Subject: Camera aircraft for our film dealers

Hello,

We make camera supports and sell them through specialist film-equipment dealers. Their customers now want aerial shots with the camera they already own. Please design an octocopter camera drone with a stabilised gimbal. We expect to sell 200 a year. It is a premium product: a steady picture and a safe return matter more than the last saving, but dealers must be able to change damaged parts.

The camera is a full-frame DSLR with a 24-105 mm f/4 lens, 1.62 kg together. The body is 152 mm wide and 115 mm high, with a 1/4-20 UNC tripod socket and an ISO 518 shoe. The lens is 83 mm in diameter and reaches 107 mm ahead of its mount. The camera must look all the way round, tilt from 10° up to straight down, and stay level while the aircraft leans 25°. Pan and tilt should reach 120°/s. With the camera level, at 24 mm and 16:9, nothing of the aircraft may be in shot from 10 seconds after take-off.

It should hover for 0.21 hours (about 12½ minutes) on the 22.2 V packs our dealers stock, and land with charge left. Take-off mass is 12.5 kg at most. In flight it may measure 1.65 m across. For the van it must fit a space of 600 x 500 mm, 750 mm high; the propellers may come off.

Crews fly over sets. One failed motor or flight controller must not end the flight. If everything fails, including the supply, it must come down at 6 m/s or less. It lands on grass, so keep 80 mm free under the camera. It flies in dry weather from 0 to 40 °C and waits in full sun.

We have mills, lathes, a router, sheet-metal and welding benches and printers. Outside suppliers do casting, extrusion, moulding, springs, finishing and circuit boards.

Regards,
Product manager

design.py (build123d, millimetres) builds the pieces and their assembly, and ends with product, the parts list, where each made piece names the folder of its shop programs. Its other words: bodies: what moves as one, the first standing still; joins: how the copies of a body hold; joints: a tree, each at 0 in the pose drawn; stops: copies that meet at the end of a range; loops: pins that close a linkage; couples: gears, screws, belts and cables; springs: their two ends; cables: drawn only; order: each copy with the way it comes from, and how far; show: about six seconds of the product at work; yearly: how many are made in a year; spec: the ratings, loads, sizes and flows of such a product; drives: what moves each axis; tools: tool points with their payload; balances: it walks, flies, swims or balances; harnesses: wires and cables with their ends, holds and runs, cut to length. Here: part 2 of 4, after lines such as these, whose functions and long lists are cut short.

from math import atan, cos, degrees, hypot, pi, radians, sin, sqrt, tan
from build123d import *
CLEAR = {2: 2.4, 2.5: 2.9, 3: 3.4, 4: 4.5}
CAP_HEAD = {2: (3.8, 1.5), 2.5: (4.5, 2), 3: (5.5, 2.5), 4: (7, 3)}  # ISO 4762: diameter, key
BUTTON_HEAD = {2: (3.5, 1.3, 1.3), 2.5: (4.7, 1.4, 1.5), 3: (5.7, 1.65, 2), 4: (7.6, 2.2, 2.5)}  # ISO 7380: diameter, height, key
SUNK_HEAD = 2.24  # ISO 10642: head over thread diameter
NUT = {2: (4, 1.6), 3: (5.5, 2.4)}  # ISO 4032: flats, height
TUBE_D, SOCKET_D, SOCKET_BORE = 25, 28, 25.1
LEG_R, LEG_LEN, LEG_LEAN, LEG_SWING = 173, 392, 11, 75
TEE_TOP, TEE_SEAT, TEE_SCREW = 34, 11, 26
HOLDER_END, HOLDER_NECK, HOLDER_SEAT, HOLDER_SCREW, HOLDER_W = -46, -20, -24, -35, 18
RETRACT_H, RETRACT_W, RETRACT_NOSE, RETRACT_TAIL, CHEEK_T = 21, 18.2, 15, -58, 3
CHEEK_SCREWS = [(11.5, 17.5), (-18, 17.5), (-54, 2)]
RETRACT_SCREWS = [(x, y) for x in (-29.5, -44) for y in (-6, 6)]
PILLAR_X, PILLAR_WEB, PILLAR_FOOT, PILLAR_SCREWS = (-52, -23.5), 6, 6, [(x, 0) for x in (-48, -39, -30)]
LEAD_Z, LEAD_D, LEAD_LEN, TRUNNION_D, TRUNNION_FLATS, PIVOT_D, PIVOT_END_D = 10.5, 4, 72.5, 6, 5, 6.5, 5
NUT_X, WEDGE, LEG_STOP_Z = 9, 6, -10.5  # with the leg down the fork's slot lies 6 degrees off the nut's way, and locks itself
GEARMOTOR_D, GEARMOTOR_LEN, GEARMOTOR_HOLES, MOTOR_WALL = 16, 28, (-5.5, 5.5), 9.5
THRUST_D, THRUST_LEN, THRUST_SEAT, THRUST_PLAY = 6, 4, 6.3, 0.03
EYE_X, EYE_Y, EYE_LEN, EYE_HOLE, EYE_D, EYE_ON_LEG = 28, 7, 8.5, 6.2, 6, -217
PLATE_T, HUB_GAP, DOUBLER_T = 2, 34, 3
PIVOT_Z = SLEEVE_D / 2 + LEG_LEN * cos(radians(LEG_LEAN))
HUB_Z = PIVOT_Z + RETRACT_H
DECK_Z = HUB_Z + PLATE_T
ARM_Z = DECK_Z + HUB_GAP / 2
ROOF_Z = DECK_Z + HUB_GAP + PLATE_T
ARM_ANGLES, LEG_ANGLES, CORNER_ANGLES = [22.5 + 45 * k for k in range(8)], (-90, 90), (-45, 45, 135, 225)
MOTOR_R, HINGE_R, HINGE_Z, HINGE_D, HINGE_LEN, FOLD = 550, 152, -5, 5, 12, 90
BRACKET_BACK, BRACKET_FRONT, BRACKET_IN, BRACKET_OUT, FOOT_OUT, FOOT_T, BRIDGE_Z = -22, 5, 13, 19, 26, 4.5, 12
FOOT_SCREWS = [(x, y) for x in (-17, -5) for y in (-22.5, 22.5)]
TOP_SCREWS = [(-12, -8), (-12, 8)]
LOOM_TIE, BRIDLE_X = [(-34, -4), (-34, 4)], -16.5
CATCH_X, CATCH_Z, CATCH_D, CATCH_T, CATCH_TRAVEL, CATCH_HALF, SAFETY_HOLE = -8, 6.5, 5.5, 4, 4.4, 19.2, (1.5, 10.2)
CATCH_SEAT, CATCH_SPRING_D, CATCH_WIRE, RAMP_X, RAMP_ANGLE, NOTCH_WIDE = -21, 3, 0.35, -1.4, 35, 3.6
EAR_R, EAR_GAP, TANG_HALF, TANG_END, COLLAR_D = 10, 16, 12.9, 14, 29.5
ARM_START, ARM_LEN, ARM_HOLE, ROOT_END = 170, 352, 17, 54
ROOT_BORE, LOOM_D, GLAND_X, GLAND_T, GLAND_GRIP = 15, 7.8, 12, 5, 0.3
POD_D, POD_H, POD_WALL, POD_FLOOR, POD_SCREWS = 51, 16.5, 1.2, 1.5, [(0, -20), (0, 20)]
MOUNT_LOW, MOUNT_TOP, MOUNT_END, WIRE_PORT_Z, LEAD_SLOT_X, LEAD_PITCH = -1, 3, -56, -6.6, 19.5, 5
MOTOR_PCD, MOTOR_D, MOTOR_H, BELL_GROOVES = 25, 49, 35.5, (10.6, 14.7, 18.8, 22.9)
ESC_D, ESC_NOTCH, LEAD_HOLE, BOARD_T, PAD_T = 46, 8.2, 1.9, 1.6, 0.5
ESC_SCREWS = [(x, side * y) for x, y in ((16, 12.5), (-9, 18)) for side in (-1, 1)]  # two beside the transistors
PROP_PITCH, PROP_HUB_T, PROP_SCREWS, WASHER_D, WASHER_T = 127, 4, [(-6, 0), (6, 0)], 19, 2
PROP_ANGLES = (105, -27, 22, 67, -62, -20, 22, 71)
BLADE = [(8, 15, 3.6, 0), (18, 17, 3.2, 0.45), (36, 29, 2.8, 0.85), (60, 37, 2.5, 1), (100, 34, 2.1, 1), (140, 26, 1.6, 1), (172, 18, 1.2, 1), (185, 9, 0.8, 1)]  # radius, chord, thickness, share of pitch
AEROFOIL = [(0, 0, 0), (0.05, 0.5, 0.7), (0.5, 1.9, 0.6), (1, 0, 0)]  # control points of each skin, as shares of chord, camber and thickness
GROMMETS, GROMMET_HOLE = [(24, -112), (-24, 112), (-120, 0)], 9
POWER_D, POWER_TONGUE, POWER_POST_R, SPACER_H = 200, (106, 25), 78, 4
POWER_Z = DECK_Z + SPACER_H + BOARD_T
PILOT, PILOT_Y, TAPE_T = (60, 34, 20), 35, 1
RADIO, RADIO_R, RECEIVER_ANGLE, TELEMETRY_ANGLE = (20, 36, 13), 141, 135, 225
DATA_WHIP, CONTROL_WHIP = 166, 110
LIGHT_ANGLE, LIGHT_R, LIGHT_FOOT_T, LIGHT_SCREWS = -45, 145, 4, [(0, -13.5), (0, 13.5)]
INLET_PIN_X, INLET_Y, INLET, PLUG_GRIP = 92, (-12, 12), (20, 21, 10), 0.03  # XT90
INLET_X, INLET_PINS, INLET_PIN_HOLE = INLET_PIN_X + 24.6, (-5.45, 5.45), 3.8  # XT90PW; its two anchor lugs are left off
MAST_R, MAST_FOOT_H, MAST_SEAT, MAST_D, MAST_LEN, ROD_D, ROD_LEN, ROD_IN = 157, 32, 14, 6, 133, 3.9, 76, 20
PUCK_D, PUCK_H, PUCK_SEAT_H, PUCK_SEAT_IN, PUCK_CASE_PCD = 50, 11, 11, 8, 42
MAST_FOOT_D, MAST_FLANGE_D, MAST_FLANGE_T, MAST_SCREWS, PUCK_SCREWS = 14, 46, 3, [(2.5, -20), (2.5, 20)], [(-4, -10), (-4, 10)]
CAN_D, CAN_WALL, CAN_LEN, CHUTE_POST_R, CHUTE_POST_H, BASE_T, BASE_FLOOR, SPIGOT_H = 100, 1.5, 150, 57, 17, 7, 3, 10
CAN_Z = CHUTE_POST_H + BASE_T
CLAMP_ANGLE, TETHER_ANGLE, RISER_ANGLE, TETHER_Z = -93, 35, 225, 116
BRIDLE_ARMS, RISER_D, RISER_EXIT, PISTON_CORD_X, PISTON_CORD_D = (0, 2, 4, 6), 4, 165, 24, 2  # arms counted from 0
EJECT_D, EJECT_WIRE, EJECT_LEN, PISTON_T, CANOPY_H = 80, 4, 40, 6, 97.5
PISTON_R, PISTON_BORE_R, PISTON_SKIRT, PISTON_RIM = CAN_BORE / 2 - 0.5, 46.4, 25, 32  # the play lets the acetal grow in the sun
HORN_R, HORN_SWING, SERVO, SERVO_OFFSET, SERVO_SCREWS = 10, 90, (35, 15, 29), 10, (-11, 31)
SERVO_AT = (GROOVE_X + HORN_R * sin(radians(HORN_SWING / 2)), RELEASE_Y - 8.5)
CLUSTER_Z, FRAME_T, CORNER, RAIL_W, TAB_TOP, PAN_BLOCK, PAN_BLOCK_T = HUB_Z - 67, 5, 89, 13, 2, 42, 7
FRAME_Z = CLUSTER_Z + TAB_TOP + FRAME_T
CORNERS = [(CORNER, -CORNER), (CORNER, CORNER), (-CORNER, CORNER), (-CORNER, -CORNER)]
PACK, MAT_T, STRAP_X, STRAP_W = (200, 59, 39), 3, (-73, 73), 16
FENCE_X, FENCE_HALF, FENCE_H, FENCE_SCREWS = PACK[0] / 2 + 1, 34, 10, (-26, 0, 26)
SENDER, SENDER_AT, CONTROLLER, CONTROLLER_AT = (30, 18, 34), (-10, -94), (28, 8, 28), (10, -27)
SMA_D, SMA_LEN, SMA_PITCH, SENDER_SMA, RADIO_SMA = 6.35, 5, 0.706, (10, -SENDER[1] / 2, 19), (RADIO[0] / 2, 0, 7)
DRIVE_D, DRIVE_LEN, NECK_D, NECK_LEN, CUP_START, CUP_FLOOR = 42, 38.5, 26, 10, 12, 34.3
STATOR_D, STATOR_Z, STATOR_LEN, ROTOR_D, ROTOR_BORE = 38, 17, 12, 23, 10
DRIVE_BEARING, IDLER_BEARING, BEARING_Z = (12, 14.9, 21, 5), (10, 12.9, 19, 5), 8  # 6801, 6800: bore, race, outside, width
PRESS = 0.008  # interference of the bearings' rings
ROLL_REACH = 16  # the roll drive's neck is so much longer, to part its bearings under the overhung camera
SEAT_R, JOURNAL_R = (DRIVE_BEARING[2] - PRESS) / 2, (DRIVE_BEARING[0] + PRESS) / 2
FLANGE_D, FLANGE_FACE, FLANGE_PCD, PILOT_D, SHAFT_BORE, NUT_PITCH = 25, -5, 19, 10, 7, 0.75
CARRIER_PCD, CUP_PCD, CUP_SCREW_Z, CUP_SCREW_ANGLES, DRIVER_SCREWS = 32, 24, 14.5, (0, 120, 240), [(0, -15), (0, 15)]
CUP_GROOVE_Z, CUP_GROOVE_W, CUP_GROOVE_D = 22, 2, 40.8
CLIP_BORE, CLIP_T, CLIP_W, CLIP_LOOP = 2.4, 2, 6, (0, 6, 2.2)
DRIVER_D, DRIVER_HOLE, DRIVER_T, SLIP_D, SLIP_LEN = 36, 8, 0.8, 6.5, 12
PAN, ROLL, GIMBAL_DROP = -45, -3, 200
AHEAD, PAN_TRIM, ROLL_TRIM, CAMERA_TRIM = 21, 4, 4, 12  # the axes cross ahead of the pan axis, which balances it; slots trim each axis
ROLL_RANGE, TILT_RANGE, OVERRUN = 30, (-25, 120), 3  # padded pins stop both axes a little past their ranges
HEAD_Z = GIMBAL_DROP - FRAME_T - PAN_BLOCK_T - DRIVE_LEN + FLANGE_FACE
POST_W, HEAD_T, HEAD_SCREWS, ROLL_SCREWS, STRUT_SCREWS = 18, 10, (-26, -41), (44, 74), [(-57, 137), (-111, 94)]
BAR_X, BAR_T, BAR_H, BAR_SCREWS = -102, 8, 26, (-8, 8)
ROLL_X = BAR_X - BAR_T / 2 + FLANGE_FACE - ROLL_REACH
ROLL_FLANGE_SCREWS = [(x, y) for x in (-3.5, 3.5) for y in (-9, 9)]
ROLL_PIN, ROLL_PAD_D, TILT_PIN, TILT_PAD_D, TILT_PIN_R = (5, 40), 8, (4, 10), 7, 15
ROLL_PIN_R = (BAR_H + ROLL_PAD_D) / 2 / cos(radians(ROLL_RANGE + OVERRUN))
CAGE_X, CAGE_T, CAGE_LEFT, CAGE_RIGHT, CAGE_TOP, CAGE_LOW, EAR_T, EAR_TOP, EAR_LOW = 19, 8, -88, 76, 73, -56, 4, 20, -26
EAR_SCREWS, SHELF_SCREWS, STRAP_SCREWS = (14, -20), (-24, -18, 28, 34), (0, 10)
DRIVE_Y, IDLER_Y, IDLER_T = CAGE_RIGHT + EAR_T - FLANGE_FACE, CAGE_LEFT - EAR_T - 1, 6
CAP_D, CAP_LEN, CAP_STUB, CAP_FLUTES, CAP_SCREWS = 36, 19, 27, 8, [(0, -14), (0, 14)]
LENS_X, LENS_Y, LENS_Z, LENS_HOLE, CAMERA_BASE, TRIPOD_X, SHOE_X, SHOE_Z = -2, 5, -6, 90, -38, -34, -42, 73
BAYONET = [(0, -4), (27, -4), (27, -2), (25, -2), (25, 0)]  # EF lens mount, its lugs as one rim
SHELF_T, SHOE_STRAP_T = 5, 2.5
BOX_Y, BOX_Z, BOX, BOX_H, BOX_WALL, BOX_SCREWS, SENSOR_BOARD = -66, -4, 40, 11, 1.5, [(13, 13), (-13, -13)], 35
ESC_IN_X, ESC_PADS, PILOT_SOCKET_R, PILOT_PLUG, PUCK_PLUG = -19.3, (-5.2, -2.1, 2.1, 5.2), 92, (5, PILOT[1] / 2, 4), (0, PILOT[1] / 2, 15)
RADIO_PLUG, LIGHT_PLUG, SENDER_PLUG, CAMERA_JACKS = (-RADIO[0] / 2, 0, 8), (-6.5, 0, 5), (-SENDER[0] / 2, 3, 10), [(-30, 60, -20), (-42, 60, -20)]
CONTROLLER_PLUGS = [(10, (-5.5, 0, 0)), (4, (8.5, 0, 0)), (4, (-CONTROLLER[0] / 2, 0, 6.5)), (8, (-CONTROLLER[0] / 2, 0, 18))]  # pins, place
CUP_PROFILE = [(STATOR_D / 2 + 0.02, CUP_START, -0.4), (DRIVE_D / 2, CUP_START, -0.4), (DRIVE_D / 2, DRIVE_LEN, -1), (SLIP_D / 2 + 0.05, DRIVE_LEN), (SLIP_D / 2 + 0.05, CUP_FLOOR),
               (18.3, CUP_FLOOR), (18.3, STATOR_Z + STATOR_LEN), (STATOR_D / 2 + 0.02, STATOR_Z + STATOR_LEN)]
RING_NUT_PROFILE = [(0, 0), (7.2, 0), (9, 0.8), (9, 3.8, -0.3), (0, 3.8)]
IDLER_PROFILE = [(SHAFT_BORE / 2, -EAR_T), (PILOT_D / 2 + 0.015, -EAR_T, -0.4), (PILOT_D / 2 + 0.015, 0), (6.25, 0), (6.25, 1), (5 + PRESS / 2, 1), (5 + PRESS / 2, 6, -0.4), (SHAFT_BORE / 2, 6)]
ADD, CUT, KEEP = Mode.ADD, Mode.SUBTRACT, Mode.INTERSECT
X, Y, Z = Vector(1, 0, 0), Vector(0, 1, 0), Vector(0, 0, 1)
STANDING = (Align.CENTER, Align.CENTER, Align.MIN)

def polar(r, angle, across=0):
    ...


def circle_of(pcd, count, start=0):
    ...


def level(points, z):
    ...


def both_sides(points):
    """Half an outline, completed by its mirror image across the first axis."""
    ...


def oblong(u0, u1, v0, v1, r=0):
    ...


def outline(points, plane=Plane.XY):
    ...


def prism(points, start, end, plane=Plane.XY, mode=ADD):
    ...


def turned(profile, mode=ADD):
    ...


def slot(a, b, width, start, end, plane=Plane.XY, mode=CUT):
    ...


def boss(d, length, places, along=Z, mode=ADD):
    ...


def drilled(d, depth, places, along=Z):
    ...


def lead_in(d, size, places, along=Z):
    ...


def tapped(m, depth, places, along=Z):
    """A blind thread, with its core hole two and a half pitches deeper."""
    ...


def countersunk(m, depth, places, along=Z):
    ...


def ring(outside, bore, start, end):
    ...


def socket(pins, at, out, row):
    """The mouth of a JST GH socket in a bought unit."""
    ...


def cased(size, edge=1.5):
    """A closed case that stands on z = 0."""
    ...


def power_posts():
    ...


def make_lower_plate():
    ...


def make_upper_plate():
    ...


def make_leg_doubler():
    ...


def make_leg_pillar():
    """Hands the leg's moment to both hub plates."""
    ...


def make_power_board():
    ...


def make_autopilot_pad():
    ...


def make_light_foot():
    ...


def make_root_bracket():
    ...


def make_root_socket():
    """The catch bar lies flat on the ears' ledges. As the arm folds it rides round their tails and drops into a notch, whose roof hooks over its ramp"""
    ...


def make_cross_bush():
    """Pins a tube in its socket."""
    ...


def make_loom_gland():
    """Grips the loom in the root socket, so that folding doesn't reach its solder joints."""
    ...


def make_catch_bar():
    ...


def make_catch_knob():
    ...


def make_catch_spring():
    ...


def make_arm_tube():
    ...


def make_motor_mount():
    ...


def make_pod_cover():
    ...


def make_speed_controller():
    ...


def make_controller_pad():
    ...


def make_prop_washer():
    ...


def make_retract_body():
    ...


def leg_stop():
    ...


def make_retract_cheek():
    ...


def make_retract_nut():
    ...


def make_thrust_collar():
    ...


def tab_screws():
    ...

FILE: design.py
def make_gimbal_frame():
    end, inner, side = FENCE_X, CORNER - RAIL_W / 2, PACK[1]
    left, right, out = SENDER_AT[0] - SENDER[0] / 2, SENDER_AT[0] + SENDER[0] / 2, SENDER_AT[1] - SENDER[1] / 2
    with BuildPart() as frame:
        prism([(end, -side, 3), (end, side, 3), (-end, side, 3), (-end, -side, 3), (left, -side, 6), (left, out, 2), (right, out, 2), (right, -side, 6)], -FRAME_T, 0)
        slot((SENDER_AT[0], -side + 4), (SENDER_AT[0], -side - 14), 14, -FRAME_T, 0)
        for sx in (-1, 1):
            prism(both_sides([(32 * sx, 9, 4), (inner * sx, 38, 4)]), -FRAME_T, 0, mode=CUT)
            for sy in (-1, 1):
                prism([(24 * sx, 16 * sy, 4), (24 * sx, 48 * sy, 4), (80 * sx, 48 * sy, 4)], -FRAME_T, 0, mode=CUT)
        countersunk(3, FRAME_T, level([*circle_of(CUP_PCD, 3), *tab_screws()], 0), -Z)
        for sx in (-1, 1):
            tapped(2.5, 7, [(sx * end, y, -FRAME_T / 2) for y in FENCE_SCREWS], X * -sx)
    return frame.part


def make_battery_fence():
    with BuildPart() as fence:
        prism(oblong(-FENCE_HALF, FENCE_HALF, -FRAME_T - 1.5, FENCE_H, 2), 0, PLATE_T)
        drilled(CLEAR[2.5], PLATE_T, [(y, -FRAME_T / 2, 0) for y in FENCE_SCREWS])
    return fence.part


def make_battery_mat():
    with BuildPart() as mat:
        cased((PACK[0], 2 * PACK[1], MAT_T), 3)
    return mat.part


def make_pan_block():
    with BuildPart() as block:
        prism([(*corner, 6) for corner in circle_of(PAN_BLOCK * sqrt(2), 4)], 0, PAN_BLOCK_T)
        slot((0, 0), (-PAN_BLOCK, 0), 9, 0, PAN_BLOCK_T)  # way of the slip ring's wires
        drilled(CLEAR[3], PAN_BLOCK_T, level(circle_of(CUP_PCD, 3), 0))
    return block.part


# Gimbal drives

def cup_screw_holes(d, depth, feature):
    for a in CUP_SCREW_ANGLES:
        feature(d, depth, [(*polar(DRIVE_D / 2, a), CUP_SCREW_Z)], -Vector(*polar(1, a)))


def carrier_profile(reach=0):
    front, shoulder, relief = -reach, DRIVE_BEARING[3] - reach, (ROTOR_D / 2 + 1, STATOR_Z - 1)
    return [(SEAT_R, front, -0.3), (NECK_D / 2 - 0.02, front, -0.5), (NECK_D / 2 - 0.02, NECK_LEN), (DRIVE_D / 2, NECK_LEN), (DRIVE_D / 2, CUP_START, -0.4), (STATOR_D / 2 - 0.02, CUP_START),
            (STATOR_D / 2 - 0.02, STATOR_Z, -0.4), (relief[0], STATOR_Z), relief, (SEAT_R, relief[1], -0.3), (SEAT_R, BEARING_Z), (9.25, BEARING_Z), (9.25, shoulder), (SEAT_R, shoulder)]


def make_drive_carrier(reach=0):
    with BuildPart() as carrier:
        turned(carrier_profile(reach))
        drilled(2.5, STATOR_Z - NECK_LEN, level(circle_of(CARRIER_PCD, 3, 60), NECK_LEN))
        cup_screw_holes(2.5, 7, tapped)
    return carrier.part


def make_roll_carrier():
    return make_drive_carrier(ROLL_REACH)


def make_drive_cup():
    with BuildPart() as cup:
        turned(CUP_PROFILE)
        turned(oblong(CUP_GROOVE_D / 2, DRIVE_D / 2, CUP_GROOVE_Z - CUP_GROOVE_W / 2, CUP_GROOVE_Z + CUP_GROOVE_W / 2), CUT)
        prism(oblong(-9, 9, STATOR_Z + STATOR_LEN - 0.5, CUP_FLOOR - 0.5, 1.7), 14, DRIVE_D / 2, Plane.YZ, CUT)  # window for the plugs
        drilled(3, DRIVE_LEN - CUP_FLOOR, level(circle_of(CUP_PCD, 3, 60), CUP_FLOOR))
        drilled(2, DRIVE_LEN - CUP_FLOOR, level(DRIVER_SCREWS, CUP_FLOOR))
        cup_screw_holes(CLEAR[2.5], 4, drilled)
    return cup.part


def shaft_profile(reach=0, pilot=2):
    face = FLANGE_FACE - reach
    return [(SHAFT_BORE / 2, face - pilot, -0.5), (PILOT_D / 2 - 0.02, face - pilot, -0.4), (PILOT_D / 2 - 0.02, face), (FLANGE_D / 2, face, -0.3), (FLANGE_D / 2, -1 - reach, -0.3), (7, -1 - reach), (7, -reach),
            (JOURNAL_R, -reach), (JOURNAL_R, STATOR_Z, -0.5), (ROTOR_BORE / 2 - 0.02, STATOR_Z), (ROTOR_BORE / 2 - 0.02, 31, -0.4), (SHAFT_BORE / 2, 31)]


def make_drive_shaft():
    with BuildPart() as shaft:
        turned(shaft_profile())
        drilled(3, 4, level(circle_of(FLANGE_PCD, 3), FLANGE_FACE))
    return shaft.part


def make_roll_shaft():
    with BuildPart() as shaft:
        turned(shaft_profile(ROLL_REACH, BAR_T))
        drilled(3, 4, level(ROLL_FLANGE_SCREWS, FLANGE_FACE - ROLL_REACH))
    return shaft.part


def spacer_profile(reach=0):
    return oblong(DRIVE_BEARING[0] / 2 + 0.05, 7.2, 0, BEARING_Z - DRIVE_BEARING[3] + reach)


def make_bearing_spacer(reach=0):
    """Lies between the inner rings, so that the ring nut doesn't load the balls"""
    with BuildPart() as spacer:
        turned(spacer_profile(reach))
    return spacer.part


def make_roll_spacer():
    return make_bearing_spacer(ROLL_REACH)


def make_ring_nut():
    with BuildPart() as nut:
        turned(RING_NUT_PROFILE)
        drilled(DRIVE_BEARING[0], 4, [(0, 0, 0)])
        drilled(1.2, 2, level(circle_of(15, 2), 3.8), -Z)  # for a pin spanner
    return nut.part


def driver_blank(thick):
    with BuildPart() as blank:
        ring(DRIVER_D, DRIVER_HOLE, 0, thick)
        drilled(2.2, thick, level(DRIVER_SCREWS, 0))
    return blank.part


def make_driver_board():
    return driver_blank(DRIVER_T)


def make_driver_pad():
    return driver_blank(PAD_T)


# Gimbal

def make_post_head():
    with BuildPart() as head:
        with BuildSketch() as sketch:
            Circle(14)
            Polygon(*both_sides([(0, POST_W / 2), (HEAD_SCREWS[1] - 6, POST_W / 2)]), align=None)
            fillet([v for v in sketch.vertices() if -14 < v.X < 0], 3.5)
        extrude(amount=HEAD_T)
        drilled(PILOT_D, HEAD_T, [(0, 0, 0)])
        lead_in(PILOT_D, 0.8, [(0, 0, 0)])
        lead_in(PILOT_D, 0.4, [(0, 0, HEAD_T)], -Z)
        countersunk(3, HEAD_T, level(circle_of(FLANGE_PCD, 3), 0))
        drilled(3, POST_W, [(x, -POST_W / 2, HEAD_T / 2) for x in HEAD_SCREWS], Y)
    return head.part


def post_screws():
    return [*[(x, HEAD_Z - HEAD_T / 2) for x in HEAD_SCREWS], *STRUT_SCREWS, *[(AHEAD + ROLL_X - NECK_LEN / 2, z) for z in ROLL_SCREWS]]


def make_post_plate():
    back, front, low = AHEAD + ROLL_X - NECK_LEN - 5, AHEAD + ROLL_X + 7, ROLL_SCREWS[0] - 7
    nose = HEAD_SCREWS[0] + PAN_TRIM + 4.5
    with BuildPart() as plate:
        prism([(nose, HEAD_Z, 2), (-62, HEAD_Z, 20), (back, 98, 20), (back, low, 4), (front, low, 4), (front, 80, 15), (-48, HEAD_Z - 26, 20), (nose, HEAD_Z - 16, 4)], 0, PLATE_T)
        for x, z in post_screws()[:2]:
            slot((x - PAN_TRIM, z), (x + PAN_TRIM, z), CLEAR[3], 0, PLATE_T)
        drilled(CLEAR[3], PLATE_T, level(post_screws()[2:], 0))
    return plate.part


def make_post_strut():
    with BuildPart() as strut:
        slot(*STRUT_SCREWS, 6, 0, POST_W, mode=ADD)
        drilled(3, POST_W, level(STRUT_SCREWS, 0))
    return strut.part


def make_roll_mount():
    with BuildPart() as mount:
        with BuildSketch() as sketch:
            Circle(DRIVE_D / 2)
            Polygon(*both_sides([(ROLL_SCREWS[1] + 5, POST_W / 2), (0, POST_W / 2)]), align=None)
            fillet([v for v in sketch.vertices() if 0 < v.X < 20], 8)
        extrude(amount=NECK_LEN)
        drive_seat(60)
        drilled(ROLL_PIN[0] - 0.02, NECK_LEN, [(ROLL_PIN_R, 0, 0)])
        drilled(3, POST_W, [(x, -POST_W / 2, NECK_LEN / 2) for x in ROLL_SCREWS], Y)
    return mount.part


def drive_seat(start):
    drilled(NECK_D, NECK_LEN, [(0, 0, 0)])
    lead_in(NECK_D, 0.5, [(0, 0, NECK_LEN)], -Z)
    drilled(CLEAR[2.5], NECK_LEN, level(circle_of(CARRIER_PCD, 3, start), 0))


def make_yoke_bar():
    with BuildPart() as bar:
        prism(oblong(IDLER_Y, DRIVE_Y, -BAR_H / 2, BAR_H / 2), 0, BAR_T)
        slot((24, 0), (DRIVE_Y - 20, 0), 14, 0, BAR_T)
        slot((-ROLL_TRIM, 0), (ROLL_TRIM, 0), PILOT_D + 0.05, 0, BAR_T)
        for x, y in ROLL_FLANGE_SCREWS[2:]:
            slot((-x - ROLL_TRIM, y), (x + ROLL_TRIM, y), CLEAR[3], 0, BAR_T)
        tapped(3, 8, [(IDLER_Y, z, BAR_T / 2) for z in BAR_SCREWS], X)
        tapped(3, 8, [(DRIVE_Y, z, BAR_T / 2) for z in BAR_SCREWS], -X)
    return bar.part


def yoke_arm(thick):
    """An arm of the yoke, which runs from the tilt axis along +x to the bar."""
    end = BAR_T / 2 - BAR_X
    with BuildSketch() as sketch:
        Circle(DRIVE_D / 2)
        Polygon(*both_sides([(end, BAR_H / 2), polar(DRIVE_D / 2, 85)]), align=None)
    extrude(sketch.sketch, thick)
    countersunk(3, thick, [(-BAR_X, z, thick) for z in BAR_SCREWS], -Z)


def make_drive_arm():
    with BuildPart() as arm:
        yoke_arm(NECK_LEN)
        prism(both_sides([(22, 16, 4), (-BAR_X - 7, 10.5, 4)]), 0, NECK_LEN, mode=CUT)
        drive_seat(60)
    return arm.part


def make_idler_arm():
    """It is left solid, to balance the tilt drive"""
    with BuildPart() as arm:
        yoke_arm(IDLER_T)
        drilled(IDLER_BEARING[2] - PRESS, IDLER_BEARING[3], [(0, 0, 0)])
        lead_in(IDLER_BEARING[2] - PRESS, 0.3, [(0, 0, 0)])
        drilled(16, IDLER_T, [(0, 0, 0)])
        drilled(TILT_PIN[0] - 0.02, IDLER_T, [(TILT_PIN_R, 0, 0)])
        countersunk(2.5, IDLER_T, level(CAP_SCREWS, 0))
    return arm.part


def make_idler_shaft():
    with BuildPart() as shaft:
        turned(IDLER_PROFILE)
    return shaft.part


def make_idler_cap():
    with BuildPart() as cap:
        with BuildSketch():
            Circle(CAP_D / 2)
            with PolarLocations(CAP_D / 2 + 2, CAP_FLUTES, 180 / CAP_FLUTES):
                Circle(3.5, mode=CUT)
        extrude(amount=CAP_LEN)
        boss(16, CAP_STUB, [(0, 0, 0)])
        drilled(SLIP_D + 0.1, CAP_LEN + 1, [(0, 0, 0)])
        drilled(3, CAP_STUB - CAP_LEN, [(0, 0, CAP_LEN)])
        drilled(6, CAP_D / 2, [(0, 0, CAP_LEN - 4)], X)  # way of the slip ring's wires
        tapped(2.5, 7, level(CAP_SCREWS, 0))
    return cap.part


def make_cage_plate():
    edge = [(-10, CAGE_TOP), (-10, 61, 4), (-65, EAR_TOP, 4), (CAGE_LEFT, EAR_TOP), (CAGE_LEFT, EAR_LOW), (-73, EAR_LOW, 4), (-28, CAGE_LOW), (38, CAGE_LOW),
            (CAGE_RIGHT, EAR_LOW), (CAGE_RIGHT, EAR_TOP), (19, 61, 4), (19, CAGE_TOP)]
    with BuildPart() as plate:
        prism(edge, 0, CAGE_T)
        drilled(LENS_HOLE, CAGE_T, [(LENS_Y, LENS_Z, 0)])
        prism([(BOX_Y + y, BOX_Z + z, 3.5) for y, z in ((-15, -5), (-5, -15), (16, -15), (16, 4), (6, 14), (-15, 14))], 0, CAGE_T, mode=CUT)  # way of the plugs
        prism([(-40, 32, 3.5), (LENS_Y, 44, 20), (48, 32, 3.5), (LENS_Y, 64, 3.5)], 0, CAGE_T - 2, mode=CUT)
        prism([(54, -30, 3.5), (65, -22, 3.5), (65, 20, 3.5), (54, 28, 3.5)], 0, CAGE_T - 2, mode=CUT)
        drilled(2, CAGE_T, [(BOX_Y + y, BOX_Z + z, 0) for y, z in BOX_SCREWS])
        tapped(3, 5, [(CAGE_LEFT, z, CAGE_T / 2) for z in EAR_SCREWS], X)
        tapped(3, 5, [(CAGE_RIGHT, z, CAGE_T / 2) for z in EAR_SCREWS], -X)
        tapped(2.5, 6, [(y, CAGE_LOW, CAGE_T / 2) for y in SHELF_SCREWS], Y)
        tapped(2.5, 6.5, [(y, CAGE_TOP, CAGE_T / 2) for y in STRAP_SCREWS], -Y)
    return plate.part


def cage_ear(back):
    front = CAGE_X + CAGE_T / 2
    prism([(front, EAR_LOW), (front, EAR_TOP), (back, EAR_TOP, 14), (back, EAR_LOW, 14)], 0, EAR_T)
    drilled(PILOT_D, EAR_T, [(0, 0, 0)])


def make_drive_ear():
    with BuildPart() as ear:
        cage_ear(-15)
        countersunk(3, EAR_T, [(CAGE_X, z, 0) for z in EAR_SCREWS])
        countersunk(3, EAR_T, level(circle_of(FLANGE_PCD, 3, 60), EAR_T), -Z)
    return ear.part


def make_idler_ear():
    past = OVERRUN - degrees(0.3 / TILT_PIN_R)
    with BuildPart() as ear:
        cage_ear(-23)
        with BuildSketch():  # the stop pin's way
            with BuildLine() as path:
                CenterArc((0, 0), TILT_PIN_R, 180 + TILT_RANGE[0] - past, TILT_RANGE[1] - TILT_RANGE[0] + 2 * past)
            SlotArc(path.edge(), TILT_PAD_D + 0.6)
        extrude(amount=EAR_T, mode=CUT)
        countersunk(3, EAR_T, [(CAGE_X, z, EAR_T) for z in EAR_SCREWS], -Z)
    return ear.part


def make_camera_shelf():
    top, tripod, front = LENS_Z + CAMERA_BASE, LENS_X + TRIPOD_X, CAGE_X + CAGE_T / 2
    tail, fork = tripod - CAMERA_TRIM - 8, tripod + CAMERA_TRIM + 7
    with BuildPart() as shelf:
        left, right = (SHELF_SCREWS[0] - 3, SHELF_SCREWS[1] + 3), (SHELF_SCREWS[3] + 3, SHELF_SCREWS[2] - 3)
        prism([(tail, left[0], 5), (front, left[0]), (front, left[1]), (fork + 4, left[1], 5), (fork + 4, right[1], 5), (front, right[1]), (front, right[0]), (tail, right[0], 5)], CAGE_LOW - 3, top)
        prism([(tail, top), (fork + 9, top), (fork + 9, CAGE_LOW + 4), (front - CAGE_T, CAGE_LOW + 4), (front - CAGE_T, CAGE_LOW), (front, CAGE_LOW), (front, CAGE_LOW - 3),
               (fork, CAGE_LOW - 3), (fork, top - SHELF_T), (tail, top - SHELF_T)], -50, 50, Plane.XZ, KEEP)
        drilled(CLEAR[2.5], 3, [(CAGE_X, y, CAGE_LOW) for y in SHELF_SCREWS], -Z)
        slot((tripod - CAMERA_TRIM, LENS_Y), (tripod + CAMERA_TRIM, LENS_Y), 6.6, top - SHELF_T, top)  # for the 1/4-20 UNC tripod screw
    return shelf.part


def make_shoe_strap():
    shoe = LENS_X + SHOE_X
    with BuildPart() as strap:
        prism(oblong(shoe - CAMERA_TRIM - 6, CAGE_X + CAGE_T / 2, LENS_Y - 9, LENS_Y + 9, 2), 0, SHOE_STRAP_T)
        drilled(CLEAR[2.5], SHOE_STRAP_T, [(CAGE_X, y, 0) for y in STRAP_SCREWS])
        slot((shoe - CAMERA_TRIM, LENS_Y), (shoe + CAMERA_TRIM, LENS_Y), CLEAR[4], 0, SHOE_STRAP_T)
    return strap.part


def make_sensor_board():
    with BuildPart() as board:
        cased((SENSOR_BOARD, SENSOR_BOARD, BOARD_T), 2)
        drilled(2.2, BOARD_T, level(BOX_SCREWS, 0))
    return board.part


def make_sensor_cover():
    with BuildPart() as cover:
        cased((BOX, BOX, BOX_H), 2)
        prism(oblong(BOX_WALL - BOX / 2, BOX / 2 - BOX_WALL, BOX_WALL - BOX / 2, BOX / 2 - BOX_WALL, 1), 0, BOX_H - BOX_WALL, mode=CUT)
        boss(5.4, BOX_H - SPACER_H - BOARD_T, level(BOX_SCREWS, SPACER_H + BOARD_T))
        countersunk(2, BOX_H, level(BOX_SCREWS, BOX_H), -Z)
    return cover.part


# Bought units

def make_motor_base():
    with BuildPart() as base:
        turned([(4.5, 0), (23.5, 0, -0.8), (23.5, 6), (22, 6), (22, 4.6), (6.5, 4.6), (6.5, 24), (4.5, 24), (4.5, 20), (3.5, 20), (3.5, 5), (4.5, 5)])
        with BuildSketch(Plane.XY.offset(1)):
            with PolarLocations(21, 6):
                Rectangle(8, 14)
        extrude(amount=3.6, mode=CUT)
        slot((LEAD_SLOT_X, -LEAD_PITCH), (LEAD_SLOT_X, LEAD_PITCH), 5, 0, 1)
        drilled(3, 4.6, level(circle_of(MOTOR_PCD, 4, 45), 0))
        for z in (1, 20):  # its two 684 bearings
            ring(9, 4, z, z + 4)
    return base.part


def make_motor_winding():
    with BuildPart() as winding:
        with BuildSketch(Plane.XY.offset(9)):
            Circle(11)
            with PolarLocations(15, 12):
                Rectangle(9, 5)
            with PolarLocations(19.4, 12):
                Rectangle(1.4, 8)
            Circle(6.5, mode=CUT)
        extrude(amount=14)
    return winding.part


def make_motor_bell():
    r = MOTOR_D / 2
    ribs = [p for z in BELL_GROOVES for p in ((r, z - 0.9), (r - 0.9, z - 0.3), (r - 0.9, z + 0.3), (r, z + 0.9))]
    with BuildPart() as bell:
        turned([(0, 0.2), (3, 0.2), (3, 0.9), (2, 0.9), (2, 24.1), (3, 24.1), (3, 29), (10, 29), (22.6, 25), (22.6, 6.5), (r, 6.5, -0.5), *ribs, (r, 26.6), (10, 33), (9, 33), (9, MOTOR_H),
                (2, MOTOR_H), (2, MOTOR_H + 5.5), (0, MOTOR_H + 5.5)])
        with BuildSketch(Plane.XY.offset(9)):  # fourteen magnets
            with PolarLocations(21.8, 14):
                Rectangle(1.8, 7)
        extrude(amount=14)
        drilled(6, 9, level(circle_of(32, 6), 25))
        drilled(3, 6, level(PROP_SCREWS, MOTOR_H), -Z)
    return bell.part


def blade_section(hand, r, chord, thick, share):
    angle = share * degrees(atan(PROP_PITCH / (2 * pi * r)))
    camber, nose = 0.04 * chord * share, chord * (0.5 - 0.1 * share)

    def skin(side):
        for t, arch, swell in AEROFOIL:
            y, z = polar(nose - t * chord, angle, arch * camber + side * (swell * thick + 0.15 * t))
            yield hand * y, z + PROP_HUB_T / 2 - 1.6 * camber

    with BuildSketch(Plane.YZ.offset(r)) as section:
        with BuildLine():
            back, face = Bezier(*skin(1)), Bezier(*skin(-1))
            Line(back @ 1, face @ 1)
        make_face()
    return section.sketch


def make_propeller(hand):
    """hand 1 turns anticlockwise seen from above. The hub takes two M3 at 12 round a 4 mm pilot."""
    with BuildPart() as blade:
        loft([blade_section(hand, *row) for row in BLADE])
    with BuildPart() as propeller:
        boss(23, PROP_HUB_T, [(0, 0, 0)])
        with PolarLocations(0, 2):
            add(blade.part)
        drilled(4, PROP_HUB_T, [(0, 0, 0)])
        drilled(3.2, PROP_HUB_T, level(PROP_SCREWS, 0))
    return propeller.part


def make_retract_motor():
    with BuildPart() as motor:
        r = GEARMOTOR_D / 2
        turned([(0, -GEARMOTOR_LEN), (r - 0.3, -GEARMOTOR_LEN, 1), (r - 0.3, -12), (r, -12), (r, 0), (3, 0), (3, 2), (1.5, 2), (1.5, -4), (0, -4)])
        drilled(2, 4, [(0, y, 0) for y in GEARMOTOR_HOLES], -Z)
    return motor.part


def make_lead_screw():
    with BuildPart() as screw:
        turned([(0, -4), (1.5, -4), (1.5, 2.1), (LEAD_D / 2, 2.1), (LEAD_D / 2, LEAD_LEN, -0.4), (0, LEAD_LEN)])
    return screw.part


def make_autopilot_case():
    with BuildPart() as case:
        cased(PILOT, 3)
        prism(oblong(1 - PILOT[0] / 2, PILOT[0] / 2 - 1, 1 - PILOT[1] / 2, PILOT[1] / 2 - 4, 2), 0, PILOT[2] - 1, mode=CUT)
        socket(15, PILOT_PLUG, Y, X)
        socket(6, PUCK_PLUG, Y, X)
    return case.part


def make_autopilot_stack():
    """Three boards; the inertial one lies between two weights on four pads."""
    with BuildPart() as stack:
        prism(oblong(1 - PILOT[0] / 2, PILOT[0] / 2 - 1, 1 - PILOT[1] / 2, PILOT[1] / 2 - 4, 2), 0, 1)
        for z, half in ((1, 28), (9.4, 14), (17.8, 28)):
            prism(oblong(-half, half, -14, 11), z, z + 1.2)
        prism(oblong(-13, 13, -13, 10), 6, 14)
        boss(6, 16, [(x, y, 2) for x in (-9, 9) for y in (-9, 6)])
        boss(3, 16, [(x, y, 2) for x in (-25, 25) for y in (-11, 8)])
    return stack.part


def make_radio():
    with BuildPart() as radio:
        cased(RADIO)
        socket(4, RADIO_PLUG, -X, Y)
        boss(SMA_D, SMA_LEN, [RADIO_SMA], X)
    return radio.part


def make_whip_aerial(length):
    down = Vector(sin(radians(3.5)), 0, -cos(radians(3.5)))
    with BuildPart() as whip:
        boss(8, 13, [(0, 0, 0)], X)
        boss(7, 45, [(9, 0, 0)], down)
        boss(5, length, [(9, 0, 0)], down)
        drilled(SMA_D, SMA_LEN, [(0, 0, 0)], X)
    return whip.part


def make_status_light():
    with BuildPart() as light:
        cased((13, 19, 20))
        drilled(10, 1, [(6.5, 0, 10)], -X)
        socket(4, LIGHT_PLUG, -X, Y)
    return light.part


def make_light_lens():
    with BuildPart() as lens:
        turned([(0, 0), (5, 0), (5, 3, 1.8), (0, 3)])
    return lens.part


def make_battery_socket():
    pins = INLET_PIN_X - INLET_X
    with BuildPart() as inlet:
        prism(oblong(-INLET[1] / 2, INLET[1] / 2, 0, INLET[2], -1.5), -INLET[0], 0, Plane.YZ)
        prism(oblong(1 - INLET[1] / 2, INLET[1] / 2 - 1, 1, INLET[2] - 1, -1.2), -10, 0, Plane.YZ, CUT)
        boss(5, 8, [(pins - 2.5, y, INLET[2] / 2) for y in INLET_PINS], X)
        boss(INLET_PIN_HOLE - 0.3, 8, [(pins, y, INLET[2] / 2) for y in INLET_PINS], -Z)
    return inlet.part


def make_battery_plug():
    with BuildPart() as plug:
        prism(oblong(-INLET[1] / 2, INLET[1] / 2, 0, INLET[2], -1.5), 0, INLET[0], Plane.YZ)
        prism(oblong(1 - INLET[1] / 2 - PLUG_GRIP, INLET[1] / 2 - 1 + PLUG_GRIP, 1, INLET[2] - 1, -1.2), -10, 0, Plane.YZ)
    return plug.part


def make_battery():
    with BuildPart() as pack:
        Box(*PACK, align=STANDING)
        fillet(pack.edges(), 3)
    return pack.part


def make_battery_strap():
    side, top = PACK[1], MAT_T + PACK[2]
    with BuildPart() as strap:
        for t, mode in ((1, ADD), (0, CUT)):
            prism([(-side - t, -FRAME_T - t, t), (side + t, -FRAME_T - t, t), (side + t, top + t, 3 + t), (-side - t, top + t, 3 + t)], -STRAP_W / 2, STRAP_W / 2, Plane.YZ, mode)
        prism(oblong(-STRAP_W / 2, STRAP_W / 2, 3 - side, side - 3), top + 1, top + 2)  # the lap
    return strap.part

def make_grommet():
    with BuildPart() as grommet:
        turned(both_sides([(3, PLATE_T / 2 + 1.5, 0.5), (6, PLATE_T / 2 + 1.5, 1), (6, PLATE_T / 2), (GROMMET_HOLE / 2, PLATE_T / 2)]))
    return grommet.part


def make_loom_clip():
    _, y, z = CLIP_LOOP
    with BuildPart() as clip:
        prism(oblong(-CLIP_W / 2, CLIP_W / 2, -3.5, y), 0, CLIP_T)
        boss(2 * z, CLIP_W, [(-CLIP_W / 2, y, z)], X)
        drilled(CLIP_BORE, CLIP_W, [(-CLIP_W / 2, y, z)], X)
        drilled(3.2, CLIP_T, [(0, 0, 0)])
    return clip.part


def make_puck():
    r = PUCK_D / 2
    with BuildPart() as puck:
        turned([(0, 0), (r, 0, 2), (r, 2.8), (r - 0.3, 3), (r, 3.2), (r, PUCK_H - 2, 5), (10, PUCK_H), (0, PUCK_H)])
        drilled(3.5, 1.5, level(circle_of(PUCK_CASE_PCD, 4, 55), 0))  # wells of the case's screws
        drilled(2, 4, level(PUCK_SCREWS, 0))
    return puck.part


def make_eye_bolt():
    with BuildPart() as bolt:
        turned([(0, -7), (2, -7, -0.5), (2, 0), (4.5, 0), (4.5, 1), (2.5, 3), (0, 3)])
        with Locations(Plane((0, 0, 7.2), z_dir=X)):
            Torus(5, 1.75)
    return bolt.part


def make_band_clamp():
    with BuildPart() as clamp:
        ring(CAN_D + 1.6, CAN_D, -9, 0)
        prism(oblong(CAN_D / 2 + 0.3, CAN_D / 2 + 9, -9.5, 0.5, 2), -8, 8, Plane.XZ)
        with BuildSketch(Plane.XZ.offset(-13)):
            with Locations((CAN_D / 2 + 5, -4.5)):
                RegularPolygon(3.5, 6, major_radius=False)
        extrude(amount=5)
        drilled(4, 2, [(CAN_D / 2 + 5, 8, -4.5)], -Y)
    return clamp.part


def make_canopy():
    with BuildPart() as canopy:
        turned([(0, 3), (6, 3), (6, 0), (PISTON_BORE_R - 0.3, 0, 8), (PISTON_BORE_R - 0.3, CANOPY_H, 8), (0, CANOPY_H)])
    return canopy.part


def make_riser_knot():
    with BuildPart() as knot:
        turned([(0, -38), (3.2, -38, 2), (3.8, -12), (6.5, -8, 3), (6.5, 8, 5), (0, 8)])
    return knot.part


def make_servo():
    with BuildPart() as servo:
        prism(oblong(SERVO_OFFSET - SERVO[0] / 2, SERVO_OFFSET + SERVO[0] / 2, -SERVO[1] / 2, SERVO[1] / 2, 1), 3 - SERVO[2], 3)
        prism(oblong(SERVO_SCREWS[0] - 2, SERVO_SCREWS[1] + 2, -SERVO[1] / 2, SERVO[1] / 2, 1), 0, 1.5)
        drilled(2.2, 1.5, [(x, 0, 0) for x in SERVO_SCREWS])
        drilled(5, 3, [(0, 0, 0)])
    return servo.part


def make_servo_horn():
    with BuildPart() as horn:
        boss(5, 5, [(0, 0, 0)])
        slot((0, 0), (HORN_R, 0), 6, 4, 6, mode=ADD)
        boss(2, 3.3, [(HORN_R, 0, 6)])
    return horn.part


def make_video_sender():
    with BuildPart() as sender:
        cased(SENDER)
        boss(SMA_D, SMA_LEN, [SENDER_SMA], -Y)
        socket(4, SENDER_PLUG, -X, Z)
    return sender.part


def make_mushroom_aerial():
    with BuildPart() as aerial:
        turned([(0, -54), (9, -54, 8), (17, -44, 4), (17, -38, 2), (4, -35), (3.5, -29), (1.8, -28), (1.8, 0), (0, 0)])
        boss(8, 12, [(0, 9, 0)], -Y)
        drilled(SMA_D, SMA_LEN, [(0, 9, 0)], -Y)
    return aerial.part


def make_gimbal_controller():
    with BuildPart() as controller:
        cased(CONTROLLER)
        for pins, at in CONTROLLER_PLUGS[:2]:
            socket(pins, at, -Z, X)
        for pins, at in CONTROLLER_PLUGS[2:]:
            socket(pins, at, -X, Z)
    return controller.part


def make_torque_stator():
    with BuildPart() as stator:
        ring(STATOR_D, ROTOR_D + 1, 0, STATOR_LEN)
        with BuildSketch():
            with PolarLocations(14, 12):
                Rectangle(5, 1)
        extrude(amount=STATOR_LEN, mode=CUT)
    return stator.part


def make_bush(outside, bore, length):
    with BuildPart() as bush:
        ring(outside, bore, 0, length)
    return bush.part


def make_outer_ring(bearing):
    _, race, outside, width = bearing
    with BuildPart() as outer:
        turned([(race / 2, 0), (outside / 2, 0, -0.3), (outside / 2, width, -0.3), (race / 2, width)])
    return outer.part


def make_inner_ring(bearing):
    bore, race, _, width = bearing
    with BuildPart() as inner:
        turned([(bore / 2, 0, -0.3), (race / 2, 0), (race / 2, width), (bore / 2, width, -0.3)])
    return inner.part


def make_slip_ring():
    with BuildPart() as case:
        boss(SLIP_D, SLIP_LEN, [(0, 0, 0)])
        drilled(3, 6, [(0, 0, 0)])
    return case.part


def make_slip_rotor():
    with BuildPart() as rotor:
        turned([(0, -3), (SHAFT_BORE / 2 - 0.03, -3), (SHAFT_BORE / 2 - 0.03, -0.2), (1.5, -0.2), (1.5, 6), (0, 6)])
    return rotor.part


def make_camera():
    front = [(-92, CAMERA_BASE, 7), (60, CAMERA_BASE, 7), (60, 46, 14), (30, 54, 8), (16, SHOE_Z - 1, 8), (-16, SHOE_Z - 1, 8), (-30, 55, 8), (-92, 48, 20)]
    with BuildPart() as camera:
        prism(front, -66, -18, Plane.YZ)
        fillet([e for f in camera.faces().filter_by(Axis.X) for e in f.edges()], 5)
        with BuildPart() as grip:
            prism([(-40, CAMERA_BASE + 0.5), (3, CAMERA_BASE + 0.5, 10), (3, 28, 14), (-20, 47, 12), (-40, 47)], 55, 91.5, Plane.XZ)
            fillet([e for f in grip.faces().filter_by(Axis.Y) for e in f.edges() if e.center().X > -39], 9)
        boss(72, 20, [(-20, 0, 0)], X)
        loft([outline(oblong(-26, 26, 20, 58, 8), Plane.YZ.offset(-24)), outline(oblong(-18, 18, 24, 52, 6), Plane.YZ.offset(-3))])
        revolve(outline([(x, r) for r, x in (*BAYONET, (0, 0))]), Axis.X, mode=CUT)
        boss(21, 9, [(-42, 43, 48)], Vector(0, 0.25, 1))  # mode dial
        boss(10, 4, [(-10, -70, 36)], Vector(0.64, 0, 0.77))  # shutter button
        boss(5, 5, [(-28, y, 50.5) for y in (-40, -50, -60)])
        prism(oblong(-19, 19, 40, 64, 5), -72, -60, Plane.YZ)  # eyecup
        prism(oblong(-32, 42, -28, 28, 2), -66, -65.4, Plane.YZ, CUT)  # screen
        boss(30, 2, [(-65.5, -58, -8)], -X)  # rear dial
        prism(oblong(SHOE_X - 10, SHOE_X + 10, -10.5, 10.5), SHOE_Z - 2, SHOE_Z + 3.5)  # ISO 518 shoe
        prism(oblong(SHOE_X - 10, SHOE_X + 9, -9.3, 9.3), SHOE_Z, SHOE_Z + 2, mode=CUT)
        prism(oblong(SHOE_X - 10, SHOE_X + 9, -6.25, 6.25), SHOE_Z, SHOE_Z + 3.5, mode=CUT)
        drilled(6.35, 7, [(TRIPOD_X, 0, CAMERA_BASE)])  # 1/4-20 UNC
        drilled(3.5, 14, CAMERA_JACKS, -Y)  # video and remote jacks
    return camera.part


def make_lens():
    with BuildPart() as lens:
        turned([*BAYONET, (33, 0), (33, 6), (39, 12), (39, 28), (40.5, 29), (40.5, 48), (39.5, 49), (39.5, 64), (41.5, 65), (41.5, 88), (40.5, 89), (40.5, 98), (41.7, 99), (41.7, 107, -0.6),
                (39.5, 107), (39.5, 106), (38.5, 106), (38.5, 103), (32.5, 102.5), (32.5, 101.6), (31, 101.6), (29.6, 99), (31, 99), (31, 98), (0, 98)])
    return lens.part


def make_front_glass():
    with BuildPart() as glass:
        with BuildSketch(Plane.XZ):
            with BuildLine():
                Polyline((0, 6), (0, 0), (31, 0), (31, 1), (29.5, 1))
                TangentArc((0, 6), (29.5, 1), tangent=(1, 0))
            make_face()
        revolve(axis=Axis.Z)
    return glass.part


def make_shoe_foot():  # ISO 518
    with BuildPart() as foot:
        cased((18, 18.4, 2), 1)
        boss(12, CAGE_TOP - LENS_Z - SHOE_Z, [(0, 0, 0)])
        drilled(4, CAGE_TOP - LENS_Z - SHOE_Z, [(0, 0, 0)])
    return foot.part


def hexagon(flats, start, end, mode):
    prism(circle_of(flats / cos(radians(30)), 6), start, end, mode=mode)


def make_cap_screw(m, length):
    d, key = CAP_HEAD[m]
    with BuildPart() as screw:
        turned([(0, -length), (m / 2, -length, -0.12 * m), (m / 2, 0), (d / 2, 0), (d / 2, m, -0.1 * m), (0, m)])
        hexagon(key, 0.45 * m, m, CUT)
    return screw.part


def make_button_screw(m, length, head=None):
    d, high, key = head or BUTTON_HEAD[m]
    with BuildPart() as screw:
        turned([(0, -length), (m / 2, -length, -0.12 * m), (m / 2, 0), (d / 2, 0), (d / 2, 0.15 * high), (0.4 * d, 0.72 * high, 0.4 * d), (0.22 * d, high), (0, high)])
        hexagon(key, 0.3 * high, high, CUT)
    return screw.part


def make_sunk_screw(m, length):
    with BuildPart() as screw:
        turned([(0, -length), (m / 2, -length, -0.1 * m), (m / 2, (1 - SUNK_HEAD) * m / 2), (SUNK_HEAD * m / 2, 0), (0, 0)])
        hexagon(BUTTON_HEAD[m][2], -0.44 * m, 0, CUT)
    return screw.part


def make_nut(m):
    with BuildPart() as nut:
        hexagon(NUT[m][0], 0, NUT[m][1], ADD)
        drilled(m, NUT[m][1], [(0, 0, 0)])
    return nut.part


def make_lock_nut():  # ISO 10511 M3
    with BuildPart() as nut:
        hexagon(NUT[3][0], 0, NUT[3][1], ADD)
        turned([(0, 0), (2.6, 0), (2.6, 4, -0.5), (0, 4)])
        drilled(3, 4, [(0, 0, 0)])
    return nut.part


def make_dowel(d, length):
    with BuildPart() as dowel:
        turned([(0, 0), (d / 2, 0, -d / 10), (d / 2, length, -d / 10), (0, length)])
    return dowel.part


# Places

def facing(at, z_dir, x_dir=None):
    return Location(Plane(at, x_dir=x_dir, z_dir=z_dir))


def point(frame, *at):
    return (frame * Pos(*at)).position


def way(frame, along):
    return point(frame, *along) - frame.position


def rim(angle, r, z):
    return Rot(0, 0, angle) * Pos(r, 0, z)


OVER = Rot(180, 0, 0)
ROOTS = [rim(a, HINGE_R, ARM_Z) for a in ARM_ANGLES]
PODS = [rim(a, MOTOR_R, ARM_Z) for a in ARM_ANGLES]
MOTORS = [pod * Pos(0, 0, MOUNT_TOP) for pod in PODS]
BELLS = [Pos(motor.position) * Rot(0, 0, a) for motor, a in zip(MOTORS, PROP_ANGLES)]
PROPS = [bell * Pos(0, 0, MOTOR_H) for bell in BELLS]
ESCS = [pod * Pos(0, 0, MOUNT_LOW - PAD_T) * OVER for pod in PODS]
SIDES = (-1, 1)
SPRING_Y = (BRACKET_IN + BRACKET_OUT) / 2

RETRACTS = [rim(a, LEG_R, PIVOT_Z) for a in LEG_ANGLES]
LEANING = Rot(0, -LEG_LEAN, 0)
LEGS = [at * LEANING for at in RETRACTS]
TEES = [leg * Pos(0, 0, -LEG_LEN) for leg in LEGS]
GEARMOTORS = [at * facing((RETRACT_TAIL, 0, LEAD_Z), X, -Z) for at in RETRACTS]
DOUBLERS = [at * Pos(0, 0, RETRACT_H + PLATE_T) for at in RETRACTS]
ARM_CROSSES = [rim(a, ARM_START + s, ARM_Z) for a in ARM_ANGLES for s in (ARM_HOLE, ARM_LEN - ARM_HOLE)]
LEG_CROSSES = [at * facing((0, 0, z), X) for at in TEES for z in (0, TEE_SCREW, LEG_LEN + HOLDER_SCREW)]
SPRING_TOP = Vector(EYE_X, EYE_Y, RETRACT_H + PLATE_T - EYE_LEN - 0.35)
SPRING_LOW = point(LEANING, TUBE_D / 2 + EYE_HOLE, 0, EYE_ON_LEG + EYE_D / 2 + 0.04)
MASTS = [at * Pos(MAST_R - LEG_R, 0, DOUBLER_T) for at in DOUBLERS]
ROD_Z = MAST_SEAT + MAST_LEN - ROD_IN
PUCK_Z = ROD_Z + ROD_LEN - PUCK_SEAT_IN + PUCK_SEAT_H

POWER_POSTS = [Pos(x, y, DECK_Z) for x, y in power_posts()]
PILOTS = [Rot(0, 0, a - 90) * Pos(0, PILOT_Y, POWER_Z + TAPE_T) for a in LEG_ANGLES]
INLETS = [Pos(INLET_X, y, POWER_Z) for y in INLET_Y]
RECEIVER, TELEMETRY, LIGHT = rim(RECEIVER_ANGLE, RADIO_R, DECK_Z), rim(TELEMETRY_ANGLE, RADIO_R, DECK_Z), rim(LIGHT_ANGLE, LIGHT_R, DECK_Z)

CHUTE = Pos(0, 0, ROOF_Z)
CHUTE_POSTS = [rim(a, CHUTE_POST_R, ROOF_Z) for a in CORNER_ANGLES]
CAN = CHUTE * Pos(0, 0, CAN_Z) * Rot(0, 0, TETHER_ANGLE)
LATCH = CHUTE * Pos(*SERVO_AT, 0)
KNOT = rim(RISER_ANGLE, CAN_D / 2 + 6.5, ROOF_Z + CAN_Z + TETHER_Z - 8)

FRAME = Pos(0, 0, FRAME_Z)
CLUSTERS = [Pos(x, y, CLUSTER_Z) * Rot(0, 0, 180 * (y > 0)) for x, y in CORNERS]
PACKS = [FRAME * Pos(0, s * PACK[1] / 2, MAT_T) for s in SIDES]
FENCES = [FRAME * facing((s * FENCE_X, 0, 0), X * s, Y * s) for s in SIDES]
VIDEO = FRAME * Pos(*SENDER_AT, 0)
CONTROL = FRAME * Rot(0, 0, CORNER_ANGLES[0]) * Pos(*CONTROLLER_AT, -FRAME_T - CONTROLLER[2])

POST = Pos(0, 0, FRAME_Z - GIMBAL_DROP) * Rot(0, 0, PAN)
YOKE = POST * Pos(AHEAD, 0, 0) * Rot(ROLL, 0, 0)
DRIVES = [FRAME * facing((0, 0, -FRAME_T - PAN_BLOCK_T - DRIVE_LEN), Z, -X), POST * facing((AHEAD + ROLL_X, 0, 0), -X, Z), YOKE * facing((0, DRIVE_Y, 0), Y, -X)]
SHAFTS = [POST * Pos(0, 0, HEAD_Z - FLANGE_FACE), YOKE * facing((ROLL_X, 0, 0), -X, Y), DRIVES[2]]
REACHES = (0, ROLL_REACH, 0)
DRIVERS = [at * Pos(0, 0, CUP_FLOOR - PAD_T) * OVER for at in DRIVES]
CLIP = DRIVES[1] * Pos(*polar(CUP_PCD / 2, -60), DRIVE_LEN) * Rot(0, 0, -30)
IDLER = YOKE * facing((0, IDLER_Y, 0), -Y, -X)
SLIP_RINGS = [DRIVES[0] * Pos(0, 0, DRIVE_LEN - SLIP_LEN - 1), IDLER * Pos(0, 0, 4)]
SENSOR_BOX = YOKE * facing((CAGE_X + CAGE_T / 2, BOX_Y, BOX_Z), X, Y)
SENSOR = SENSOR_BOX * facing((0, 0, SPACER_H + BOARD_T), -Z, Y)
CAMERA = YOKE * Pos(LENS_X, LENS_Y, LENS_Z)

if __name__ == "__main__":
    def copies(piece, places):
        return [place * piece for place in places]

    assembly = Compound(children=[
        Pos(0, 0, HUB_Z) * make_lower_plate(),  # Lower plate-1
        Pos(0, 0, ROOF_Z - PLATE_T) * make_upper_plate(),  # Upper plate-1
        *copies(make_grommet(), [Pos(x, y, HUB_Z + PLATE_T / 2) for x, y in GROMMETS]),  # Grommet
        *copies(make_bush(7, 3.2, SPACER_H), POWER_POSTS),  # Board spacer
        Pos(0, 0, POWER_Z - BOARD_T) * make_power_board(),  # Power board-1
        *copies(make_button_screw(3, 12), [at * Pos(0, 0, SPACER_H + BOARD_T) for at in POWER_POSTS]),  # Board screw
        *copies(make_lock_nut(), [at * Pos(0, 0, -PLATE_T) * OVER for at in POWER_POSTS]),  # Board nut
        *copies(make_battery_socket(), INLETS),  # Battery socket
        *copies(make_battery_plug(), INLETS),  # Battery plug
        *copies(make_autopilot_pad(), [at * Pos(0, 0, -TAPE_T) for at in PILOTS]),  # Autopilot pad
        *copies(make_autopilot_case(), PILOTS),  # Autopilot
        *copies(make_autopilot_stack(), PILOTS),  # Autopilot stack
        RECEIVER * make_radio(),  # Receiver-1
        RECEIVER * Pos(RADIO_SMA) * make_whip_aerial(CONTROL_WHIP),  # Control aerial-1
        TELEMETRY * make_radio(),  # Telemetry radio-1
        TELEMETRY * Pos(RADIO_SMA) * make_whip_aerial(DATA_WHIP),  # Whip aerial-1
        LIGHT * make_light_foot(),  # Light foot-1
        *copies(make_button_screw(3, 10), [LIGHT * Pos(x, y, -PLATE_T) * OVER for x, y in LIGHT_SCREWS]),  # Light screw
        *copies(make_nut(3), [LIGHT * Pos(x, y, LIGHT_FOOT_T) for x, y in LIGHT_SCREWS]),  # Light nut
        LIGHT * Pos(0, 0, LIGHT_FOOT_T) * make_status_light(),  # Status light-1
        LIGHT * facing((5.5, 0, LIGHT_FOOT_T + 10), X) * make_light_lens(),  # Light lens-1

        *copies(make_root_bracket(), ROOTS),  # Root bracket
        *copies(make_button_screw(3, 6), [at * Pos(x, y, -HUB_GAP / 2 - PLATE_T) * OVER for at in ROOTS for x, y in FOOT_SCREWS]),  # Foot screw
        *copies(make_button_screw(3, 6), [at * Pos(x, y, HUB_GAP / 2 + PLATE_T) for at in ROOTS for x, y in TOP_SCREWS]),  # Top screw
        *copies(make_eye_bolt(), [ROOTS[k] * Pos(BRIDLE_X, 0, HUB_GAP / 2 + PLATE_T) for k in BRIDLE_ARMS]),  # Bridle eye bolt
        *copies(make_root_socket(), ROOTS),  # Root socket
        *copies(make_loom_gland(), [at * facing((GLAND_X, 0, 0), X) for at in ROOTS]),  # Loom gland
        *copies(make_dowel(HINGE_D, HINGE_LEN), [at * facing((0, s * EAR_GAP / 2, HINGE_Z), Y * s) for at in ROOTS for s in SIDES]),  # Hinge pin
        *copies(make_catch_bar(), [at * facing((CATCH_X, 0, CATCH_Z), -Y, X) for at in ROOTS]),  # Catch bar
        *copies(make_catch_knob(), [at * facing((CATCH_X, s * CATCH_HALF, CATCH_Z), Y * s) for at in ROOTS for s in SIDES]),  # Catch knob
        *copies(make_catch_spring(), [at * facing((CATCH_SEAT, s * SPRING_Y, CATCH_Z), X) for at in ROOTS for s in SIDES]),  # Catch spring
        *copies(make_arm_tube(), [at * facing((ARM_START - HINGE_R, 0, 0), X, Z) for at in ROOTS]),  # Arm tube
        *copies(make_cross_bush(), ARM_CROSSES + LEG_CROSSES),  # Cross bush
        *copies(make_cap_screw(3, 6), [at * OVER * Pos(0, 0, SOCKET_D / 2) for at in ARM_CROSSES]),  # Lower arm screw
        *copies(make_button_screw(3, 6), [at * Pos(0, 0, SOCKET_D / 2) for at in ARM_CROSSES]),  # Upper arm screw
        *copies(make_motor_mount(), PODS),  # Motor mount
        *copies(make_controller_pad(), [at * Pos(0, 0, -PAD_T) for at in ESCS]),  # Controller pad
        *copies(make_speed_controller(), ESCS),  # Speed controller
        *copies(make_cap_screw(2, 5), [at * Pos(x, y, BOARD_T) for at in ESCS for x, y in ESC_SCREWS]),  # Controller screw
        *copies(make_pod_cover(), [at * Pos(0, 0, MOUNT_LOW - POD_H) for at in PODS]),  # Pod cover
        *copies(make_sunk_screw(3, 20), [at * Pos(x, y, MOUNT_LOW - POD_H) * OVER for at in PODS for x, y in POD_SCREWS]),  # Pod screw
        *copies(make_motor_base(), MOTORS),  # Motor base
        *copies(make_motor_winding(), MOTORS),  # Motor winding
        *copies(make_motor_bell(), BELLS),  # Motor bell
        *copies(make_sunk_screw(3, 8), [at * Pos(x, y, MOUNT_LOW) * OVER for at in PODS for x, y in circle_of(MOTOR_PCD, 4, 45)]),  # Motor screw
        *copies(make_propeller(1), PROPS[0::2]),  # Propeller CCW
        *copies(make_propeller(-1), PROPS[1::2]),  # Propeller CW
        *copies(make_prop_washer(), [at * Pos(0, 0, PROP_HUB_T) for at in PROPS]),  # Propeller washer
        *copies(make_cap_screw(3, 10), [at * Pos(x, y, PROP_HUB_T + WASHER_T) for at in PROPS for x, y in PROP_SCREWS]),  # Propeller screw

        *copies(make_leg_doubler(), DOUBLERS),  # Leg doubler
        *copies(make_retract_body(), RETRACTS),  # Retract body
        *copies(make_leg_pillar(), [at * Pos(0, 0, DOUBLER_T) for at in DOUBLERS]),  # Leg pillar
        *copies(make_cap_screw(3, 16), [at * Pos(x, y, DOUBLER_T + PILLAR_FOOT) for at in DOUBLERS for x, y in RETRACT_SCREWS]),  # Retract screw
        *copies(make_button_screw(3, 8), [at * Pos(x, y, HUB_GAP + PLATE_T) for at in DOUBLERS for x, y in PILLAR_SCREWS]),  # Pillar screw
        *copies(make_retract_cheek(), [at * facing((0, y, 0), -Y, X) for at in RETRACTS for y in (-RETRACT_W / 2, RETRACT_W / 2 + CHEEK_T)]),  # Retract cheek
        *copies(make_button_screw(3, 10), [at * facing((x, s * (RETRACT_W / 2 + CHEEK_T), z), Y * s) for at in RETRACTS for s in SIDES for x, z in CHEEK_SCREWS]),  # Cheek screw
        *copies(make_button_screw(3, 6), [at * facing((x, s * (RETRACT_W / 2 + CHEEK_T), z), Y * s) for at in RETRACTS for s in SIDES for x, z in ((0, 0), leg_stop())]),  # Pivot screw
        *copies(make_retract_motor(), GEARMOTORS),  # Retract motor
        *copies(make_lead_screw(), GEARMOTORS),  # Lead screw
        *copies(make_thrust_collar(), [at * Pos(0, 0, z) for at in GEARMOTORS for z in (THRUST_SEAT - THRUST_LEN - THRUST_PLAY, MOTOR_WALL + THRUST_PLAY)]),  # Thrust collar
        *copies(make_cap_screw(2, 12), [at * Pos(0, y, MOTOR_WALL) for at in GEARMOTORS for y in GEARMOTOR_HOLES]),  # Gearmotor screw
        *copies(make_retract_nut(), [at * facing((NUT_X, 0, LEAD_Z), Y, X) for at in RETRACTS]),  # Retract nut
